We sell sports goods through skate shops and want our own complete skateboard for street riding.
Shops will sell it ready to ride and stock spares for it.

1. It carries riders of up to 100 kg, at times with their whole weight over one pair of wheels. A landing that puts 2,500 N on one pair must not bend or break anything.
2. The deck is at least 700 mm long and 180 mm wide. Shoes must hold on it, and feet must find its edges without looking.
3. Stepping on either end lifts the wheels at the other end by at least 200 mm before the deck touches the ground.
4. It steers by leaning and centres itself. It leans at least 15 degrees each way before a wheel rubs, and at 15 degrees it follows a curve of 1 m radius or less.
5. Riders can set the steering stiffness without taking anything apart.
6. In tricks the board slides along kerbs and rails on the part between two wheels. No fastener may catch there.
7. Spares must interchange: four 10-32 screws per wheel pair on a 53.98 x 41.28 mm pattern, wheel bearings of 8 x 22 x 7 mm, and 5/16-24 axle nuts. Customers carry a tool with a 1/8 inch hex key and 3/8, 1/2 and 9/16 inch sockets; the 3/8 inch one is up to 15.2 mm outside.
8. It is used outdoors on gritty, sometimes damp paving.
9. It weighs no more than 3 kg and ships assembled in a 900 x 240 x 150 mm carton.
10. We need 20,000 a year at a factory cost of no more than 45 dollars each.
11. The maker is a general sports-equipment works. Its panel press bends a panel in one direction only, and there is no money for another press. Assembly is by hand at benches.

The designer's answer:

**What street riding asks of the board**

1. I work with three loads: 1,000 N midway between the axles, 1,000 N over one pair of wheels (500 N a wheel), and a landing of 2,500 N on one pair (1,250 N a wheel).

2. Each pair of wheels sits on a truck: a baseplate under the deck and a hanger that swings on it. Both trucks are alike and face opposite ways, so one set of tools serves both. The axles are 422 mm apart.

**A deck that lifts, stiffens and fits the press**

3. The deck is maple plywood, 792 x 204 x 10.5 mm, about 1.1 kg. Aluminium sheet is the alternative. The other pieces weigh about 1.4 kg, so the 3 kg limit leaves 1.6 kg, or 4 mm of sheet. Flat across and held at the axles, that sags 21 mm under 1,000 N (FL³/48EI). Plywood of 10.5 mm sags about 8 mm.

4. Both ends kick up at 18 degrees. Pressing the tail then lifts the front wheels 243 mm, and pressing the nose lifts the rear ones 233 mm. Flat ends of the same length would give only 184 and 167 mm. A 25 degree kick would make the board 147 mm high and all but fill the carton; this one stands about 133 mm.

5. The deck is flat over the middle 56 mm and curves up about 6.5 mm to the rails, so feet feel the edges. Kicks and concave bend in two directions, which the press cannot do. So the kicks are pressed into a 17 mm lay-up of eleven plies, and the concave is routed on both faces. This takes 1.6 times the veneer (17/10.5) and about 10 minutes of routing, but no new press.

6. A flat section would see 28 MPa with the rider midway (1,000 x 422/4 over 204 x 10.5²/6). The concave raises the rails to an estimated 38 MPa, still to be tested. Two cross plies resist splitting.

**Turning a lean into a curve**

7. Each hanger swings about a line at 45 degrees to the deck, from a pivot near the deck to a ring on a kingpin. The steer follows tan(steer) = sin(lean) x tan(axis angle). At 15 degrees of lean the radius is 211/0.259 = 815 mm. An axis at 30 degrees would give 1.41 m, or need axles no more than 299 mm apart, with little room to stand between the trucks.

8. Two polyurethane bushings clamp the ring on the kingpin. They locate it, centre it and set the stiffness. A hinge pin with coil springs would need its own bearings and a separate adjuster on each truck, which the cost aim does not favour.

9. The bushings are 13 and 11 mm tall, each squeezed 1 mm. The kingpin nut can go 1.5 turns looser or 2 turns tighter, and its nylon ring holds the setting.

10. The hanger swings about 29 degrees before a 52 mm wheel meets the deck. That is about 21 degrees of lean.

11. The axle lies between pivot and ring, 11.1 mm from the pivot's centre out of 31.5 mm. For vertical loads the pivot therefore takes 65% and the ring 35%: 1,620 and 880 N in the landing.

**Sliding on the hanger**

12. The hanger's barrel has a crown 15.5 mm from the axle's centre. A plain round barrel of the same 9.5 mm radius would leave the kingpin's tip 2.9 mm proud, to catch on every rail. With the crown the tip lies 3.1 mm inside.

13. Hanger and baseplate are A356 aluminium castings, heat treated to T6. Milling a hanger from solid would start from a block of about 144 x 64 x 54 mm, or 1.3 kg, which the cost aim rules out.

14. The hanger is cast round its axle. A pressed-in axle would need a hole 144 mm long, 18 times its diameter. Grooves and knurls key the axle in the metal.

15. The axle is 42CrMo4 steel. In the landing it bends over 13.6 mm from its support to the wheel's middle: 1,250 x 13.6/49.1 = 346 MPa, against a yield near 900 MPa.

**Wheels that take shop spares**

16. The wheels are hard polyurethane, 52 x 32 mm. Each holds two 608 bearings in 21.8 mm seats, 0.2 mm under the bearing. A 10 mm spacer between the inner rings takes the squeeze of an overtightened axle nut, so that the balls do not.

17. The baseplate is relieved to 16 mm round each mounting nut, for the 15.2 mm socket.

**Making 20,000 a year**

- Deck: laminated over the kick form, routed, drilled, sanded, painted. It stays flat under each truck.
- Baseplate: gravity die cast, then deck face, holes and socket machined. Walls have draft. Chills under both bosses help these thick places to freeze in time.
- Hanger: gravity die cast round the axle; ends, recess wall and road-side seat milled. A chill backs the web.
- Axle: headed, rolled, hardened, journals ground to slip into the bearings, blackened.
- Kingpin: cold headed, rolled, hardened, zinc plated.
- Bushings and pivot cup: injection moulded, the bushings with slight draft.
- Cup washers: stamped and plated, with shallow rims and round corners.
- Wheels: cast in a shut mould, tread turned true to the bearing seats.
- Spacers and speed washers: cold formed and stamped, both plated.
- Bought: bearings, grip tape, screws and all locknuts.

**Putting it together**

1. Cast the hanger round its axle and heat treat it.
2. Press the kingpin into the baseplate from the deck side, and push in the pivot cup.
3. Add deck-side washer and barrel bushing, then lower the hanger on with its pivot in the cup.
4. Add cone bushing, road-side washer and nut, and set the squeeze.
5. Stick on the grip tape, and put eight screws through the deck.
6. Fit both trucks, kingpins toward the middle, and tighten the nuts crosswise.
7. Press bearings and spacer into each wheel. Fit the wheels between speed washers, with 0.2 mm of end play.

**Check against the brief**

1. Rider: the axle sees 138 MPa with 500 N on a wheel. The landing is worked out only for some parts; hanger, baseplate, kingpin and deck must follow before release, and the whole board is to be tested.
2. Deck size: met, 792 x 204 mm. Grip and foot feel are to be tested.
3. Lift: met by geometry, 233 mm at the worse end.
4. Lean and curve: met by geometry, about 21 degrees and 815 mm. Self-centring is to be tested.
5. Stiffness: met, with one nut on each truck. The bushings lose their squeeze at 1.9 turns looser, and the 55 mm kingpin keeps the nut's nylon ring on full thread up to 2.4 turns. On a 54 mm kingpin the ring would run off at 1.5 turns, with the bushings still squeezed, so a rider could lose the nut and fall.
6. Sliding: met at rest, 3.1 mm clear and 2.7 mm at the tightest setting. An estimated 1.4 mm is left in the landing, to be tested. Grinding also wears the crown down, so a worn hanger must be tried too.
7. Spares and tools: met, with 10-32 screws on 53.98 x 41.28 mm, 8 x 22 x 7 mm bearings and 5/16-24 axle nuts. The screws take the 1/8 inch key, and the nuts measure 3/8, 1/2 and 9/16 inch across flats. Only the screws locate a truck, with 0.27 mm of play.
8. Grit and damp: to be tested. The bearings have shields but no rubbing seals.
9. Mass and carton: met, about 2.5 kg and 792 x 209.5 x 133 mm.
10. Volume and cost: not shown. Routing 20,000 decks takes about 3,300 hours a year, which the maker must confirm. The board is not costed, and must be against the 45 dollars before release. Cast trucks, one design for both ends and standard bought parts keep the cost down; the extra veneer and routing raise it.
11. Panel press: met, the kicks are the only pressed bend. Bench assembly is to be tested, since the kingpin's knurl needs a hand press.

Three more weak spots remain. Only 1.0 mm of aluminium separates the axle from the kingpin nut's recess; the stress there must be worked out, and the axle set further from the recess if it is too high. The ground journals go through the hanger's heat treatment, so they must be gauged again on the first castings. Those castings should also be sectioned at the chilled places.

design.py (build123d, millimetres) builds the pieces and their assembly, and ends with product, the parts list, where each made piece names the folder of its shop programs. Its other words: bodies: what moves as one, the first standing still; joins: how the copies of a body hold; joints: a tree, each at 0 in the pose drawn; stops: copies that meet at the end of a range; order: each copy with the way it comes from, and how far; show: about six seconds of the product at work; yearly: how many are made in a year; spec: the ratings, loads, sizes and flows of such a product.

FILE: design.py
import math

from build123d import *


# Deck, laminated maple: x toward the nose from midway between the trucks, z up from the underside
DECK_W, NOSE, TAIL = 204, 406, 386
TIP_R, TIP_ANGLE, CORNER_R, CORNER_ANGLE = 140, 7, 89, 68
DECK_T, EDGE_R = 10.5, 4.5
FLAT_W, CONCAVE_R, CONCAVE_ARC = 56, 390, 15  # flat under the trucks, rising 6.5 mm to the rails
KICK_X, KICK_R, KICK_ANGLE = 250, 150, 18
GRIP_T, ADHESIVE_T, GRIP_INSET = 0.8, 0.15, 6  # the adhesive is left undrawn
WHEELBASE = 354  # between the inner screws
HOLES_X, HOLES_Y, HOLE_D = 53.98, 41.28, 5.1  # standard four-hole truck pattern, 2 1/8 x 1 5/8 inch

# Truck: x toward the deck's end from the middle of its screws, z from the deck toward the road
AXLE_X, KINGPIN_X, KINGPIN_TILT = 7, -22.5, 12
AXLE_Z, PIVOT_Z, PIVOT_TILT, STEER_ANGLE = 54, 11, 20, 45
RIDER = 1000  # newtons, on both trucks or on one
SWING = 29  # of the hanger about the steering axis, each way, until a wheel meets the deck
TURNS_OFF, TURNS_TIGHT = 10, 2  # of the kingpin nut from its usual setting, which can also be loosened 1.5 turns
DRAFT, BLEND_R, CAST_EDGE_R = 2, 1.5, 1  # of both castings

# Baseplate
PLATE_IN, PLATE_OUT, PLATE_W, PANEL_L, PANEL_W = -35.5, 41, 53, 42, 8
PLATE_BOW, PLATE_CORNER_R, PLATE_EDGE_R = 4.5, 6, 0.8
PLATE_T, PANEL_DEPTH = 4.5, 0.8
BOSS_W, BOSS_END_W, BOSS_DRAFT, SADDLE_R = 28, 17, 6, 3
NUT_ROOM_D = 16  # round each mounting nut, for a 3/8 inch socket
KING_BOSS, PIVOT_BOSS = (-15, 19, 14), (12, 29.5, 31)  # cones: middle, radius at the foot, taper
HEAD_SEAT, BOSS_TOP, KINGPIN_HOLE_D = 12, 28, 9.6  # along the kingpin
POCKET = (-19.5, 12, 12)  # for the kingpin's head

# Hanger: from the middle of the ring, z along the kingpin
HANGER_W, BARREL_R, CROWN_R, RING_R, SEAT_D = 144, 9.5, 7.5, 17, 24.2
END_R, END_TAPER, END_BLEND_R = 7.5, 35, 6
CROWN_RISE, RING_T = 8, 9
WING_ANGLE, WING = 66, [(25, 2), (62, 10)]  # the swept edge from ring to barrel: y, x
RAMP_X, RAMP_ANGLE, RAMP_R, RAMP_ARC = -3, 36, 60, 20  # the wings' face toward the road, which sweeps up to the barrel's widest place
BELLY, BELLY_R = [(15, -RING_T / 2), (32, 3.5), (64, 12)], 6  # their face toward the deck: y, z
WEB_ANGLE, WEB = 55, [(21, 10), (62, 24.5)]  # the swept edge from pivot to barrel
WEB_T, WEB_EDGE_R, WEB_BLEND_R, WEB_TILT, NOSE_R, NOSE_Z = 13, 6, 3, 12, 7, 14
RECESS_X, RECESS_W, RECESS_R, RECESS_SPREAD, RECESS_FLARE = 12.5, 27, 6.5, 8, 6
SEAT_DEPTH, SEAT_DRAFT, RING_HOLE_D = 2.5, 4, 15
RELIEF_D, RELIEF_DEPTH = 9.6, 0.8  # round the axle in each end face

# Pivot cup, bushings and cup washers
PIVOT_D, SOCKET_D, CUP_D, CUP_RISE, LIP_T = 11, 16, 16.3, 6, 1
CUP_BORE, CUP_FLARE = 11.3, 10  # the bore closes as the cup is pressed in, and the pivot rocks in its flare
LIP_D, BUSHING_D = 18, 24
CONE_END_D, BARREL_END_D, BUSHING_BORE, PIN_DRAFT = 17.5, 23.5, 9.7, 0.6
BARREL_H, CONE_H, PRELOAD = 13, 11, 1  # free heights, and the squeeze on each
ROAD_WASHER_D, WASHER_R = 22, 2
WASHER_T, WASHER_HOLE_D, ROAD_WASHER_H, DECK_WASHER_D, DECK_WASHER_H = 1.5, 9.8, 2.2, 27, 3.2

# Threaded parts
UNF_24, UNF_32, LEAD_IN = 25.4 / 24, 25.4 / 32, 0.6
KINGPIN_D, KINGPIN_L, KINGPIN_THREAD = 9.53, 55, 15  # 3/8-24 UNF, lengths
HEAD_D, HEAD_H, KNURL_L = 15, 4.5, 15
KNURL_D = 9.69  # drawn smooth at its blank's size; rolling raises the crests to about 10
AXLE_D, AXLE_L, AXLE_THREAD = 7.94, 209.5, 9.5  # 5/16-24 UNF x 8 1/4 inch
AXLE_WIRE_D, JOURNAL_Y = 8.2, 55  # the cast-in middle; beyond it the journals are ground, a slip fit in the 608 bearings
GROOVE_D, GROOVE_W, GROOVE_Y = 7, 3, 25  # with two undrawn knurls they key the axle in the casting
SCREW_D, SCREW_L = 4.83, 22.2  # 10-32 UNF x 7/8 inch, length
SCREW_HEAD_D, SCREW_HEAD_ANGLE, SCREW_KEY, SCREW_KEY_DEPTH = 9.8, 82, 3.18, 2
KINGPIN_NUT, MOUNT_NUT = (KINGPIN_D, 14.29, 7.14), (SCREW_D, 9.53, 5.95)  # locknuts, series NTE and NM: thread, flats, height
AXLE_NUT = (AXLE_D, 12.7, 5.2)  # the low locknut sold for skateboard axles
COLLAR_H, COLLAR_STEP, COLLAR_R, NYLON_W, NYLON_SINK = 2.2, 0.4, 1, 0.8, 0.3

# Wheel, cast polyurethane
WHEEL_D, WHEEL_W, TREAD_W = 52, 32, 18
SIDE_D, SIDE_R, MOUTH_D, MOUTH_R = 44, 8, 28, 5
BEARING_BORE, BEARING_D, BEARING_W, INNER_RING_D, SHIELD_D = 8, 22, 7, 12.5, 13  # 608; balls and shields are one with the outer ring
WHEEL_SEAT_D, WHEEL_BORE = 21.8, 16  # press fit for the 608 bearings
SPACER_D, SPACER_L, SLIP_D = 11, 10, 8.2
SPEED_D, SPEED_T, END_PLAY = 12, 0.8, 0.2


def sin(a): return math.sin(math.radians(a))
def cos(a): return math.cos(math.radians(a))
def tan(a): return math.tan(math.radians(a))


ON_BASE = (Align.CENTER, Align.CENTER, Align.MIN)

# The stack on the kingpin, from the deck
FLOOR_Z = RING_T / 2 - SEAT_DEPTH
RING_S = BOSS_TOP + WASHER_T + BARREL_H - PRELOAD + FLOOR_Z
NUT_S = RING_S + FLOOR_Z + CONE_H - PRELOAD + WASHER_T

# Places in a truck
KINGPIN = Pos(KINGPIN_X, 0, 0) * Rot(0, KINGPIN_TILT, 0)
RING = KINGPIN * Pos(0, 0, RING_S)
PIVOT = Pos(RING.position.X + (RING.position.Z - PIVOT_Z) / tan(STEER_ANGLE), 0, PIVOT_Z) * Rot(0, -PIVOT_TILT, 0)
AXLE = Pos(AXLE_X, 0, AXLE_Z) * Rot(90, 0, 0)
HANGER_AXLE, HANGER_PIVOT = RING.inverse() * AXLE, RING.inverse() * PIVOT
HANGER_ENDS = [HANGER_AXLE * Rot(0, turn, 0) * Pos(0, 0, HANGER_W / 2) for turn in (0, 180)]
HANGER_WEB = HANGER_PIVOT * Pos(0, 0, NOSE_Z) * Rot(0, WEB_TILT, 0)
HUB_HALF = SPACER_L / 2 + BEARING_W
TRUCK_X = (WHEELBASE + HOLES_X) / 2
HOLES = [(x, y) for x in (-HOLES_X / 2, HOLES_X / 2) for y in (-HOLES_Y / 2, HOLES_Y / 2)]
DECK_HOLES = [(truck + x, y) for truck in (-TRUCK_X, TRUCK_X) for x, y in HOLES]


def deck_outline(inset=0):
    """Parallel rails, and at each end a tip, two corners and two flanks."""
    turned = TIP_ANGLE + CORNER_ANGLE
    flank_r = (DECK_W / 2 - (TIP_R - CORNER_R) * sin(TIP_ANGLE) - CORNER_R * sin(turned)) / (1 - sin(turned))
    with BuildSketch() as outline:
        with BuildLine():
            rail = []
            for tip, way in ((NOSE - inset, 1), (inset - TAIL, -1)):
                arc = JernArc((tip, 0), (0, 1), TIP_R - inset, way * TIP_ANGLE)
                arc = JernArc(arc @ 1, arc % 1, CORNER_R - inset, way * CORNER_ANGLE)
                rail.append(JernArc(arc @ 1, arc % 1, flank_r - inset, way * (90 - turned)) @ 1)
            Line(rail)
            mirror(about=Plane.XZ)
        make_face()
    return outline.sketch


def deck_layer(low, high, inset=0):
    """What lies between two heights over the underside, with the concave and both kicks."""
    with BuildPart() as layer:
        with BuildLine(Plane.XZ) as spine:
            Line((0, 0), (KICK_X, 0))
            kick = JernArc((KICK_X, 0), (1, 0), KICK_R, KICK_ANGLE)
            PolarLine(kick @ 1, DECK_W, KICK_ANGLE)
        with BuildSketch(Plane.YZ):
            with BuildLine():
                under, over = [JernArc((FLAT_W / 2, z), (1, 0), CONCAVE_R - z, CONCAVE_ARC) for z in (low, high)]
                Line(under @ 1, over @ 1)
                Polyline(under @ 0, (0, low), (0, high), over @ 0)
            make_face()
            mirror(about=Plane.YZ)
        sweep(path=spine.line)
        mirror(about=Plane.YZ)
        extrude(deck_outline(inset), amount=DECK_W, both=True, mode=Mode.INTERSECT)
    return layer.part


def make_deck():
    with BuildPart() as deck:
        add(deck_layer(0, DECK_T))
        rim = [e for f in deck.faces() if abs(f.normal_at().Z) < 0.01 for e in f.edges()]
        fillet([e for e in rim if abs((e % 0.5).Z) < 0.9], EDGE_R)
        with Locations(*[(x, y, DECK_T) for x, y in DECK_HOLES]):
            CounterSinkHole(HOLE_D / 2, SCREW_HEAD_D / 2, counter_sink_angle=SCREW_HEAD_ANGLE)
    return deck.part


def make_grip_tape():
    with BuildPart() as tape:
        add(deck_layer(DECK_T + ADHESIVE_T, DECK_T + GRIP_T, GRIP_INSET))
        with Locations(*DECK_HOLES):
            Hole(SCREW_HEAD_D / 2)
    return tape.part


def sloped_cone(x, r, taper, foot, top):
    """An upright cone from the height foot to the sloping plane top."""
    with BuildPart() as cone:
        with Locations((x, 0, foot)):
            Cone(r, r - BOSS_TOP * tan(taper), BOSS_TOP, rotation=(0, 0, 90), align=ON_BASE)
        split(bisect_by=top, keep=Keep.BOTTOM)
    return cone.part


def head_pocket():
    with BuildPart() as pocket:
        add(sloped_cone(*POCKET, 0, Plane(KINGPIN).offset(HEAD_SEAT)))
        fillet(pocket.edges().filter_by(GeomType.ELLIPSE), BLEND_R)
    return pocket.part


def nut_room():
    with BuildPart() as room:
        Cone(NUT_ROOM_D / 2, NUT_ROOM_D / 2 + BOSS_TOP * tan(DRAFT), BOSS_TOP, align=ON_BASE)
        fillet(room.edges().sort_by(Axis.Z)[0], CAST_EDGE_R)
    return room.part


def ball_end(d, rise, flare=0):
    """A round-ended pin, with the middle of its ball at the origin."""
    with BuildPart() as pin:
        with BuildSketch(Plane.XZ):
            with BuildLine():
                Polyline((0, -d / 2), (0, rise), (d / 2 + rise * tan(flare), rise), (d / 2, 0))
                RadiusArc((d / 2, 0), (0, -d / 2), d / 2)
            make_face()
        revolve()
    return pin.part


def make_baseplate(machined=True):
    reach = PLATE_OUT + PLATE_T
    with BuildPart() as plate:
        # the two bosses, between drafted flanks that close in toward the outer end
        add(sloped_cone(*KING_BOSS, PLATE_T, Plane(KINGPIN).offset(BOSS_TOP)))
        add(sloped_cone(*PIVOT_BOSS, PLATE_T, Plane(PIVOT).offset(CUP_RISE)))
        with BuildSketch(Plane.XY.offset(PLATE_T)) as flanks:
            side = [(reach, BOSS_END_W / 2), (HOLES_X / 2, BOSS_W / 2), (-reach, BOSS_W / 2)]
            Polygon(*side, *[(x, -y) for x, y in reversed(side)], align=None)
            fillet(flanks.vertices().group_by(Axis.X)[1], BOSS_W)
        extrude(amount=BOSS_TOP, taper=BOSS_DRAFT, mode=Mode.INTERSECT)
        fillet([e for e in plate.edges().filter_by(GeomType.ELLIPSE) if e.is_interior], SADDLE_R)
        fillet([e for e in plate.edges() if e.center().Z > PLATE_T + BLEND_R], CAST_EDGE_R)
        # the flange
        Box(2 * reach, 2 * reach, PLATE_T, align=ON_BASE)
        fillet(plate.faces().filter_by(Plane.XY).sort_by(Axis.Z)[-1].inner_wires()[0].edges(), BLEND_R)
        with BuildSketch() as outline:
            with BuildLine():
                ends = [(PLATE_IN + PLATE_BOW, y) for y in (-PLATE_W / 2, PLATE_W / 2)]
                Polyline(ends[0], (PLATE_OUT, -PLATE_W / 2), (PLATE_OUT, PLATE_W / 2), ends[1])
                ThreePointArc(ends[1], (PLATE_IN, 0), ends[0])
            make_face()
            fillet(outline.vertices(), PLATE_CORNER_R)
        extrude(amount=AXLE_Z, taper=DRAFT, mode=Mode.INTERSECT)
        fillet([e for e in plate.edges(Select.NEW) if e.center().Z > PLATE_T / 2], PLATE_EDGE_R)
        with BuildSketch(Plane.XY.offset(PLATE_T)), GridLocations(0, HOLES_Y, 1, 2):
            SlotOverall(PANEL_L, PANEL_W)
        extrude(amount=-PANEL_DEPTH, taper=BOSS_DRAFT, mode=Mode.SUBTRACT)
        with Locations(*[(x, y, PLATE_T) for x, y in HOLES]):
            add(nut_room(), mode=Mode.SUBTRACT)
        add(head_pocket(), mode=Mode.SUBTRACT)
        if machined:
            with Locations(*HOLES):
                Hole(HOLE_D / 2)
            with Locations(KINGPIN):
                Hole(KINGPIN_HOLE_D / 2)
            add(PIVOT * ball_end(SOCKET_D, SOCKET_D), mode=Mode.SUBTRACT)
    return plate.part


def swept_outline(r, angle, points, back):
    """A round nose whose flanks sweep out through points."""
    with BuildSketch() as outline:
        with BuildLine():
            arcs = [CenterArc((0, 0), r, -90 - angle, 2 * angle)]
            for x, y in points:
                arcs.append(TangentArc(arcs[-1] @ 1, (x, y), tangent=arcs[-1] % 1))
            mirror(arcs[1:], about=Plane.YZ)
            Polyline((x, y), (x, back), (-x, back), (-x, y))
        make_face()
    return outline.sketch


def hanger_barrel():
    """The sleeve round the axle, crowned toward the road for grinding."""
    flank = math.degrees(math.asin((BARREL_R - CROWN_R) / CROWN_RISE))
    with BuildPart() as barrel:
        with BuildSketch():
            with BuildLine():
                under = CenterArc((0, 0), BARREL_R, 180 - flank, 180 + 2 * flank)
                crown = CenterArc((0, CROWN_RISE), CROWN_R, flank, 180 - 2 * flank)
                Line(under @ 1, crown @ 0)
                Line(crown @ 1, under @ 0)
            make_face()
        extrude(amount=HANGER_W / 2, both=True)
        with BuildSketch(Plane.YZ):
            Polygon((0, 0), (END_R + HANGER_W / 2 * tan(END_TAPER), 0), (END_R, HANGER_W / 2), (0, HANGER_W / 2), align=None)
            mirror(about=Plane.XZ)
        revolve(mode=Mode.INTERSECT)
        fillet([e for e in barrel.edges(Select.NEW) if abs(e.center().Z) < HANGER_W / 2 - 1], END_BLEND_R)
    return HANGER_AXLE * barrel.part


def hanger_web():
    """The triangular web, and the pivot at its nose."""
    with BuildPart() as web:
        outline = swept_outline(NOSE_R, WEB_ANGLE, WEB, WEB[-1][1] + BARREL_R)
        extrude(HANGER_WEB * Plane.YZ.location * outline, amount=WEB_T / 2, both=True)
        fillet(web.edges().filter_by(GeomType.CIRCLE), WEB_EDGE_R)
        add(HANGER_PIVOT * ball_end(PIVOT_D, NOSE_Z))
        fillet(web.edges(Select.NEW), WEB_BLEND_R)
    return web.part


def hanger_yoke():
    """The ring and the two wings that carry it."""
    axle, nose = HANGER_AXLE.position, HANGER_WEB.position
    with BuildPart() as yoke:
        extrude(Rot(0, -2 * DRAFT, -90) * swept_outline(RING_R, WING_ANGLE, WING, nose.X), amount=2 * RING_R, both=True)
        with BuildSketch(Plane.XZ):
            with BuildLine():
                ramp = JernArc((RAMP_X, RING_T / 2), (cos(RAMP_ANGLE), sin(RAMP_ANGLE)), RAMP_R, RAMP_ARC)
                Polyline(ramp @ 0, (-2 * RING_R, RING_T / 2), (-2 * RING_R, nose.Z), (nose.X, nose.Z), (axle.X, axle.Z), ramp @ 1)
            make_face()
        extrude(amount=HANGER_W, both=True, mode=Mode.INTERSECT)
        with BuildSketch(Plane.YZ) as front:
            with BuildLine():
                ThreePointArc(*BELLY)
                Polyline(BELLY[-1], (BELLY[-1][0], 2 * axle.Z), (0, 2 * axle.Z), (0, -RING_T / 2), BELLY[0])
            make_face()
            mirror(about=Plane.YZ)
            fillet(front.vertices().group_by(Axis.Y)[0], BELLY_R)
        extrude(amount=HANGER_W, both=True, mode=Mode.INTERSECT)
        walls = [f for f in yoke.faces().filter_by(GeomType.CYLINDER) if abs(f.axis_of_rotation.direction.Z) > 0.9]
        fillet([e for f in walls for e in f.edges() if e.geom_type != GeomType.LINE], CAST_EDGE_R)
    return yoke.part


def recess_outline(rise):
    """The room for cone bushing and kingpin nut, so far over the ring."""
    flare = rise * tan(RECESS_FLARE)
    near, mouth = RECESS_W / 2 + flare, RECESS_X - 2 * RING_R
    far = near + 2 * RING_R * tan(RECESS_SPREAD)
    with BuildSketch(Plane.XY.offset(RING_T / 2 + rise)) as outline:
        Polygon((RECESS_X, -near), (RECESS_X, near), (mouth, far), (mouth, -far), align=None)
        fillet(outline.vertices().group_by(Axis.X)[-1], RECESS_R + flare)
    return outline.sketch


def make_hanger():
    with BuildPart() as hanger:
        add(hanger_barrel())
        add(hanger_web())
        fillet(hanger.edges(Select.NEW), WEB_BLEND_R)
        add(hanger_yoke())
        fillet(hanger.edges(Select.NEW), BLEND_R)
        loft([recess_outline(0), recess_outline(4 * RING_T)], mode=Mode.SUBTRACT)
        fillet([e for e in hanger.edges(Select.NEW) if e.center().Z > RING_T / 2 + 0.01], CAST_EDGE_R)
        # both bushing seats and the kingpin's hole
        with BuildSketch(Plane.XZ) as seats:
            Polygon((0, 0), (RING_HOLE_D / 2, 0), (RING_HOLE_D / 2 + FLOOR_Z * tan(SEAT_DRAFT), FLOOR_Z), (SEAT_D / 2, FLOOR_Z),
                    (SEAT_D / 2 + SEAT_DEPTH * tan(SEAT_DRAFT), RING_T / 2), (0, RING_T / 2), align=None)
            fillet(seats.vertices().sort_by(Axis.X)[-2], BLEND_R)
            mirror(about=Plane.XZ)
        revolve(mode=Mode.SUBTRACT)
        add(HANGER_AXLE * make_axle(), mode=Mode.SUBTRACT)
        with Locations(*HANGER_ENDS):
            Hole(RELIEF_D / 2, RELIEF_DEPTH)
    return hanger.part


def make_axle():
    with BuildPart() as axle:
        Cylinder(AXLE_D / 2, AXLE_L)
        chamfer(axle.edges().filter_by(GeomType.CIRCLE), LEAD_IN)
        Cylinder(AXLE_WIRE_D / 2, 2 * JOURNAL_Y)
        with BuildSketch(Plane.XY.offset(-GROOVE_Y), Plane.XY.offset(GROOVE_Y)):
            Circle(AXLE_D)
            Circle(GROOVE_D / 2, mode=Mode.SUBTRACT)
        extrude(amount=GROOVE_W / 2, both=True, mode=Mode.SUBTRACT)
    return axle.part


def make_kingpin():
    with BuildPart() as pin:
        with BuildSketch(Plane.XZ) as half:
            Polygon((0, -HEAD_H), (HEAD_D / 2, -HEAD_H), (HEAD_D / 2, 0), (KNURL_D / 2, 0), (KNURL_D / 2, KNURL_L),
                    (KINGPIN_D / 2, KNURL_L + LEAD_IN), (KINGPIN_D / 2, KINGPIN_L), (0, KINGPIN_L), align=None)
            fillet(half.vertices().group_by(Axis.X)[-1], LEAD_IN)
        revolve()
        chamfer(pin.edges().sort_by(Axis.Z)[-1], LEAD_IN)
    return pin.part


def make_pivot_cup():
    with BuildPart() as cup:
        add(ball_end(CUP_D, CUP_RISE))
        with BuildSketch(Plane.XY.offset(CUP_RISE)):
            Circle(LIP_D / 2)
        extrude(amount=LIP_T)
        with Locations((0, 0, (CUP_BORE - PIVOT_D) / 2)):
            add(ball_end(CUP_BORE, CUP_RISE + LIP_T, CUP_FLARE), mode=Mode.SUBTRACT)
    return cup.part


def bushing(washer_end_d, height):
    """z runs from the end in the cup washer to the end in the hanger."""
    with BuildPart() as part:
        with BuildSketch(Plane.XZ) as half:
            with BuildLine():
                side = Polyline((BUSHING_D / 2 - BLEND_R, height), (BUSHING_BORE / 2, height), (BUSHING_BORE / 2 + height * tan(PIN_DRAFT), 0),
                                (washer_end_d / 2, 0), (BUSHING_D / 2, height - BLEND_R))
                RadiusArc(side @ 0, side @ 1, BLEND_R)
            make_face()
            fillet(half.vertices().sort_by_distance((washer_end_d / 2, 0))[0], WASHER_R)
        revolve()
    return part.part


def make_barrel_bushing():
    return bushing(BARREL_END_D, BARREL_H)


def make_cone_bushing():
    return bushing(CONE_END_D, CONE_H)


def cup_washer(d, height):
    with BuildPart() as part:
        Cylinder(d / 2, d, align=ON_BASE)
        fillet(part.edges().sort_by(Axis.Z)[0], WASHER_R + WASHER_T)
        offset(amount=-WASHER_T, openings=part.faces().sort_by(Axis.Z)[-1])
        split(bisect_by=Plane.XY.offset(height), keep=Keep.BOTTOM)
        Hole(WASHER_HOLE_D / 2)
    return part.part


def make_deck_washer():
    return cup_washer(DECK_WASHER_D, DECK_WASHER_H)


def make_road_washer():
    return cup_washer(ROAD_WASHER_D, ROAD_WASHER_H)


def make_wheel(stock=0):
    with BuildPart() as wheel:
        with BuildSketch(Plane.XZ) as half:
            Polygon((WHEEL_BORE / 2, 0), (WHEEL_D / 2 + stock, 0), (WHEEL_D / 2, TREAD_W / 2), (SIDE_D / 2, WHEEL_W / 2), (MOUTH_D / 2, WHEEL_W / 2),
                    (WHEEL_SEAT_D / 2, HUB_HALF), (WHEEL_SEAT_D / 2, SPACER_L / 2), (WHEEL_BORE / 2, SPACER_L / 2), align=None)
            for d, r in ((SIDE_D, SIDE_R), (MOUTH_D, MOUTH_R)):
                fillet(half.vertices().sort_by_distance((d / 2, WHEEL_W / 2))[0], r)
            mirror(about=Plane.XZ)
        revolve()
    return wheel.part


def ring(d, bore, length):
    with BuildPart() as part:
        Cylinder(d / 2, length, align=ON_BASE)
        Hole(bore / 2)
    return part.part


def make_spacer():
    return ring(SPACER_D, SLIP_D, SPACER_L)


def make_speed_washer():
    return ring(SPEED_D, SLIP_D, SPEED_T)

def make_locknut(d, flats, height):
    """A hexagon with a round collar that holds the nylon ring."""
    with BuildPart() as nut:
        with BuildSketch(Plane.XZ) as half:
            corner, collar, shoulder = flats / 2 / cos(30), flats / 2 - COLLAR_STEP, height - COLLAR_H
            bevel = (corner - collar) * tan(30)
            Polygon((d / 2, 0), (collar, 0), (corner, bevel), (corner, shoulder - bevel), (collar, shoulder), (collar, height), (d / 2, height), align=None)
            fillet(half.vertices().sort_by_distance((collar, height))[0], COLLAR_R)
        revolve()
        with BuildSketch():
            RegularPolygon(flats / 2, 6, major_radius=False)
        extrude(amount=height, mode=Mode.INTERSECT)
        with Locations((0, 0, height)):
            Hole(d / 2 + NYLON_W, NYLON_SINK)
    return nut.part


def make_screw():
    head = (SCREW_HEAD_D - SCREW_D) / 2 / tan(SCREW_HEAD_ANGLE / 2)
    with BuildPart() as screw:
        with BuildSketch(Plane.XZ):
            Polygon((0, 0), (0, -SCREW_L), (SCREW_D / 2, -SCREW_L), (SCREW_D / 2, -head), (SCREW_HEAD_D / 2, 0), align=None)
        revolve()
        chamfer(screw.edges().sort_by(Axis.Z)[0], LEAD_IN / 2)
        with BuildSketch():
            RegularPolygon(SCREW_KEY / 2, 6, major_radius=False)
        extrude(amount=-SCREW_KEY_DEPTH, mode=Mode.SUBTRACT)
    return screw.part


RAIL_Y = DECK_W / 2 - EDGE_R
RAIL_Z = CONCAVE_R - math.sqrt((CONCAVE_R - DECK_T + EDGE_R) ** 2 - (RAIL_Y - FLAT_W / 2) ** 2)
LEAN = math.degrees(math.atan((AXLE_L - DECK_W) / 2 / (RAIL_Z + AXLE_Z - AXLE_D / 2 + LEAD_IN)))
BOARD = Pos(0, 0, EDGE_R) * Rot(-90 - LEAN, 0, 0) * Pos(0, -RAIL_Y, -RAIL_Z)
OVER = Rot(180, 0, 0)
TRUCKS = [BOARD * Rot(0, 0, turn) * Pos(TRUCK_X, 0, 0) * OVER for turn in (0, 180)]  # front, rear
HUBS = [t * AXLE * Rot(0, turn, 0) * Pos(0, 0, HANGER_W / 2 + SPEED_T + HUB_HALF) for t in TRUCKS for turn in (0, 180)]  # z outward
BEARINGS = [hub * Pos(0, 0, z) for hub in HUBS for z in (-HUB_HALF, SPACER_L / 2)]

if __name__ == "__main__":
    baseplate, hanger, screw, mount_nut = make_baseplate(), make_hanger(), make_screw(), make_locknut(*MOUNT_NUT)
    assembly = Compound(children=[
        BOARD * make_deck(),  # Deck-1
        BOARD * make_grip_tape(),  # Grip tape-1
        *[BOARD * Pos(x, y, DECK_T) * screw for x, y in DECK_HOLES],  # Mounting screw
        *[t * Pos(x, y, PLATE_T) * mount_nut for t in TRUCKS for x, y in HOLES],  # Mounting nut
        *[t * baseplate for t in TRUCKS],  # Baseplate
        *[t * PIVOT * make_pivot_cup() for t in TRUCKS],  # Pivot cup
        *[t * KINGPIN * Pos(0, 0, HEAD_SEAT) * make_kingpin() for t in TRUCKS],  # Kingpin
        *[t * KINGPIN * Pos(0, 0, BOSS_TOP) * make_deck_washer() for t in TRUCKS],  # Deck washer
        *[t * KINGPIN * Pos(0, 0, BOSS_TOP + WASHER_T - PRELOAD) * make_barrel_bushing() for t in TRUCKS],  # Barrel bushing
        *[t * RING * hanger for t in TRUCKS],  # Hanger
        *[t * AXLE * make_axle() for t in TRUCKS],  # Axle
        *[t * KINGPIN * Pos(0, 0, NUT_S - WASHER_T + PRELOAD / 2) * OVER * make_cone_bushing() for t in TRUCKS],  # Cone bushing
        *[t * KINGPIN * Pos(0, 0, NUT_S) * OVER * make_road_washer() for t in TRUCKS],  # Road washer
        *[t * KINGPIN * Pos(0, 0, NUT_S) * make_locknut(*KINGPIN_NUT) for t in TRUCKS],  # Kingpin nut
        *[hub * make_wheel() for hub in HUBS],  # Wheel
        *[place * ring(BEARING_D, SHIELD_D, BEARING_W) for place in BEARINGS],  # Bearing outer ring
        *[place * ring(INNER_RING_D, BEARING_BORE, BEARING_W) for place in BEARINGS],  # Bearing inner ring
        *[hub * Pos(0, 0, -SPACER_L / 2) * make_spacer() for hub in HUBS],  # Spacer
        *[hub * Pos(0, 0, z) * make_speed_washer() for hub in HUBS for z in (-HUB_HALF - SPEED_T, HUB_HALF)],  # Speed washer
        *[hub * Pos(0, 0, HUB_HALF + SPEED_T + END_PLAY) * make_locknut(*AXLE_NUT) for hub in HUBS],  # Axle nut
    ])


def up(place): return Plane(place).z_dir
def put(way, travel, *copies): return {"put": list(copies), "from": way, "travel": travel}
def bearing(n): return f"Bearing outer ring-{n}", f"Bearing inner ring-{n}"
def thread(male, d, pitch, start, end): return {"male": male, "d": d, "pitch": pitch, "from": [0, 0, start], "to": [0, 0, end]}


def locknut(size, pitch, d, flats, height):
    return {"bought": f"nylon-insert locknut {size}", "material": "steel", "finish": "zinc steel", "threads": [thread(False, d, pitch, 0, height - NYLON_SINK)]}


bodies, joins, joints, stops = {"deck": ["Deck-1"]}, [["Grip tape-1", "Deck-1", "glue"]], [], []
order = [{"put": ["Deck-1"]}, put(up(BOARD), 60, "Grip tape-1"), put(up(BOARD), 30, *[f"Mounting screw-{k + 1}" for k in range(len(DECK_HOLES))])]

for n, (end, truck) in enumerate(zip(("front", "rear"), TRUCKS), 1):
    king, pivot, seat = up(truck * KINGPIN), truck * PIVOT, (truck * RING).position
    bodies[f"{end} hanger"] = [f"Hanger-{n}", f"Axle-{n}"]
    bodies[f"{end} nut"] = [f"Kingpin nut-{n}", f"Road washer-{n}"]  # the washer follows the nut without turning
    joins += [[f"Kingpin-{n}", f"Baseplate-{n}", "press"], [f"Pivot cup-{n}", f"Baseplate-{n}", "press"],
              [f"Hanger-{n}", f"Axle-{n}", "overmould"]]  # cast round the axle
    joints += [{"name": f"{end} steering", "type": "hinge", "on": "deck", "moves": f"{end} hanger", "at": pivot.position,
                "axis": (seat - pivot.position).normalized(), "range": [-SWING, SWING], "lifted": True,
                "flexes": f"Cone bushing-{n}", "holds_by": [f"Barrel bushing-{n}", f"Hanger-{n}"]},
               # The nut's nylon ring holds the setting; both bushings share the squeeze, and the hanger goes half the way
               {"name": f"{end} stiffness", "type": "screw", "on": "deck", "moves": f"{end} nut", "at": seat, "axis": -king,
                "pitch": UNF_24, "range": [-360 * TURNS_OFF, 360 * TURNS_TIGHT], "comes_out": True, "holds_by": [f"Kingpin nut-{n}", f"Kingpin-{n}"]}]
    stops += [{"joint": f"{end} steering", "at": at, "between": [f"Wheel-{k}", "Deck-1"]} for at, k in ((-SWING, 2 * n - 1), (SWING, 2 * n))]
    order += [{"group": f"{end} hanger", "steps": [{"put": [f"Axle-{n}"]}, put(king, 40, f"Hanger-{n}")]},  # poured in the die
              {"group": f"{end} truck", "steps": [
                  {"put": [f"Baseplate-{n}"]}, put(-king, 70, f"Kingpin-{n}"), put(up(pivot), 20, f"Pivot cup-{n}"),
                  put(king, 40, f"Deck washer-{n}"), put(king, 40, f"Barrel bushing-{n}"),
                  {"put": [f"@{end} hanger"], "turn": {"at": pivot.position, "axis": Plane(truck).y_dir, "angle": 5}, "path": [up(pivot) * 8.5, king * 60]},
                  put(king, 30, f"Cone bushing-{n}"), put(king, 30, f"Road washer-{n}"), put(king, 30, f"Kingpin nut-{n}")]},
              put(up(truck), 30, f"@{end} truck"), put(up(truck), 10, *[f"Mounting nut-{4 * n - k}" for k in range(4)])]

for n, (end, hub) in enumerate(zip(("front", "front", "rear", "rear"), HUBS), 1):
    inner, outer, out = 2 * n - 1, 2 * n, up(hub)
    bodies[f"wheel {n}"] = [f"Wheel-{n}", f"Bearing outer ring-{inner}", f"Bearing outer ring-{outer}"]
    # Spacer, inner rings and washers float by the end play, which the axle nut sets and its nylon ring keeps
    bodies[f"{end} hanger"] += [f"Spacer-{n}", f"Axle nut-{n}", *[f"{name}-{k}" for name in ("Bearing inner ring", "Speed washer") for k in (inner, outer)]]
    joins += [[f"Bearing outer ring-{k}", f"Wheel-{n}", "press"] for k in (inner, outer)]  # hanger and axle nut shut them in
    joints += [{"name": f"wheel {n}", "type": "hinge", "on": f"{end} hanger", "moves": f"wheel {n}", "at": hub.position, "axis": out}]
    order += [{"group": f"wheel {n}", "steps": [{"put": [f"Wheel-{n}"]}, put(-out, 20, *bearing(inner)), put(out, 30, f"Spacer-{n}"), put(out, 20, *bearing(outer))]},
              put(out, 40, f"Speed washer-{inner}"), put(out, 45, f"@wheel {n}"), put(out, 20, f"Speed washer-{outer}"), put(out, 20, f"Axle nut-{n}")]


def carve(swing, rolled):
    """Both trucks steer into one curve while the wheels roll."""
    wheels = {f"wheel {n}": way * rolled for n, way in enumerate((1, -1, -1, 1), 1)}
    return {"move": {"front steering": swing, "rear steering": -swing, **wheels}, "seconds": 1.5}


product = {
    "name": "Street skateboard",
    "yearly": 20000,
    "pieces": {
        "Deck": {"folder": "deck", "material": "plywood", "finish": "#023014 paint"},  # maple veneers pressed to the kicks; the concave is routed
        "Grip tape": {"bought": "self-adhesive grip tape sheet, trimmed on the deck", "material": "PET", "finish": "black rubber"},  # sold flat and gritted
        "Baseplate": {"folder": "baseplate", "material": "aluminium A356", "finish": "aluminium"},  # heat treated to T6
        "Hanger": {"folder": "hanger", "material": "aluminium A356", "finish": "aluminium"},  # heat treated to T6, below the axle's tempering heat
        "Axle": {"folder": "axle", "material": "alloy steel 42CrMo4", "finish": "blackened steel",
                 "threads": [thread(True, AXLE_D, UNF_24, way * AXLE_L / 2, way * (AXLE_L / 2 - AXLE_THREAD)) for way in (1, -1)]},
        "Kingpin": {"folder": "kingpin", "material": "bolt steel 23MnB4", "finish": "zinc steel",
                    "threads": [thread(True, KINGPIN_D, UNF_24, KINGPIN_L - KINGPIN_THREAD, KINGPIN_L)]},
        "Pivot cup": {"folder": "pivot_cup", "material": "TPU", "finish": "black plastic"},
        "Barrel bushing": {"folder": "barrel_bushing", "material": "TPU", "finish": "black plastic"},
        "Cone bushing": {"folder": "cone_bushing", "material": "TPU", "finish": "black plastic"},
        "Deck washer": {"folder": "deck_washer", "material": "steel DC01", "finish": "zinc steel"},
        "Road washer": {"folder": "road_washer", "material": "steel DC01", "finish": "zinc steel"},
        "Wheel": {"folder": "wheel", "material": "rubber", "finish": "#b2cf55 plastic"},  # cast polyurethane 99A
        "Spacer": {"folder": "spacer", "material": "cold-heading steel C10C", "finish": "zinc steel"},
        "Speed washer": {"folder": "speed_washer", "material": "steel DC01", "finish": "zinc steel"},
        "Bearing outer ring": {"bought": "BEARING 608"},
        "Bearing inner ring": {"bought": "BEARING 608"},
        "Mounting screw": {"bought": "countersunk socket screw 10-32 UNF x 7/8", "material": "steel", "finish": "blackened steel",
                           "threads": [thread(True, SCREW_D, UNF_32, -DECK_T, -SCREW_L)]},
        "Mounting nut": locknut("10-32 UNF", UNF_32, *MOUNT_NUT),
        "Kingpin nut": locknut("3/8-24 UNF, thin", UNF_24, *KINGPIN_NUT),
        "Axle nut": locknut("5/16-24 UNF, thin", UNF_24, *AXLE_NUT),
    },
    "bodies": bodies, "joins": joins, "joints": joints, "stops": stops, "order": order,
    "spec": {"size": [NOSE + TAIL, None, AXLE_L], "grams": 2500,
             "loads": [{"on": "Deck-1", "newtons": RIDER, "way": -up(BOARD), "at": (BOARD * Pos(0, 0, DECK_T)).position},
                       {"on": "Wheel-1", "newtons": RIDER / 2, "way": up(BOARD), "at": HUBS[0].position}]},
    "show": [carve(20, 540), carve(-20, 1080), carve(0, 1620), {"move": {"front stiffness": 150, "rear stiffness": 150}, "seconds": 1.5}],
}
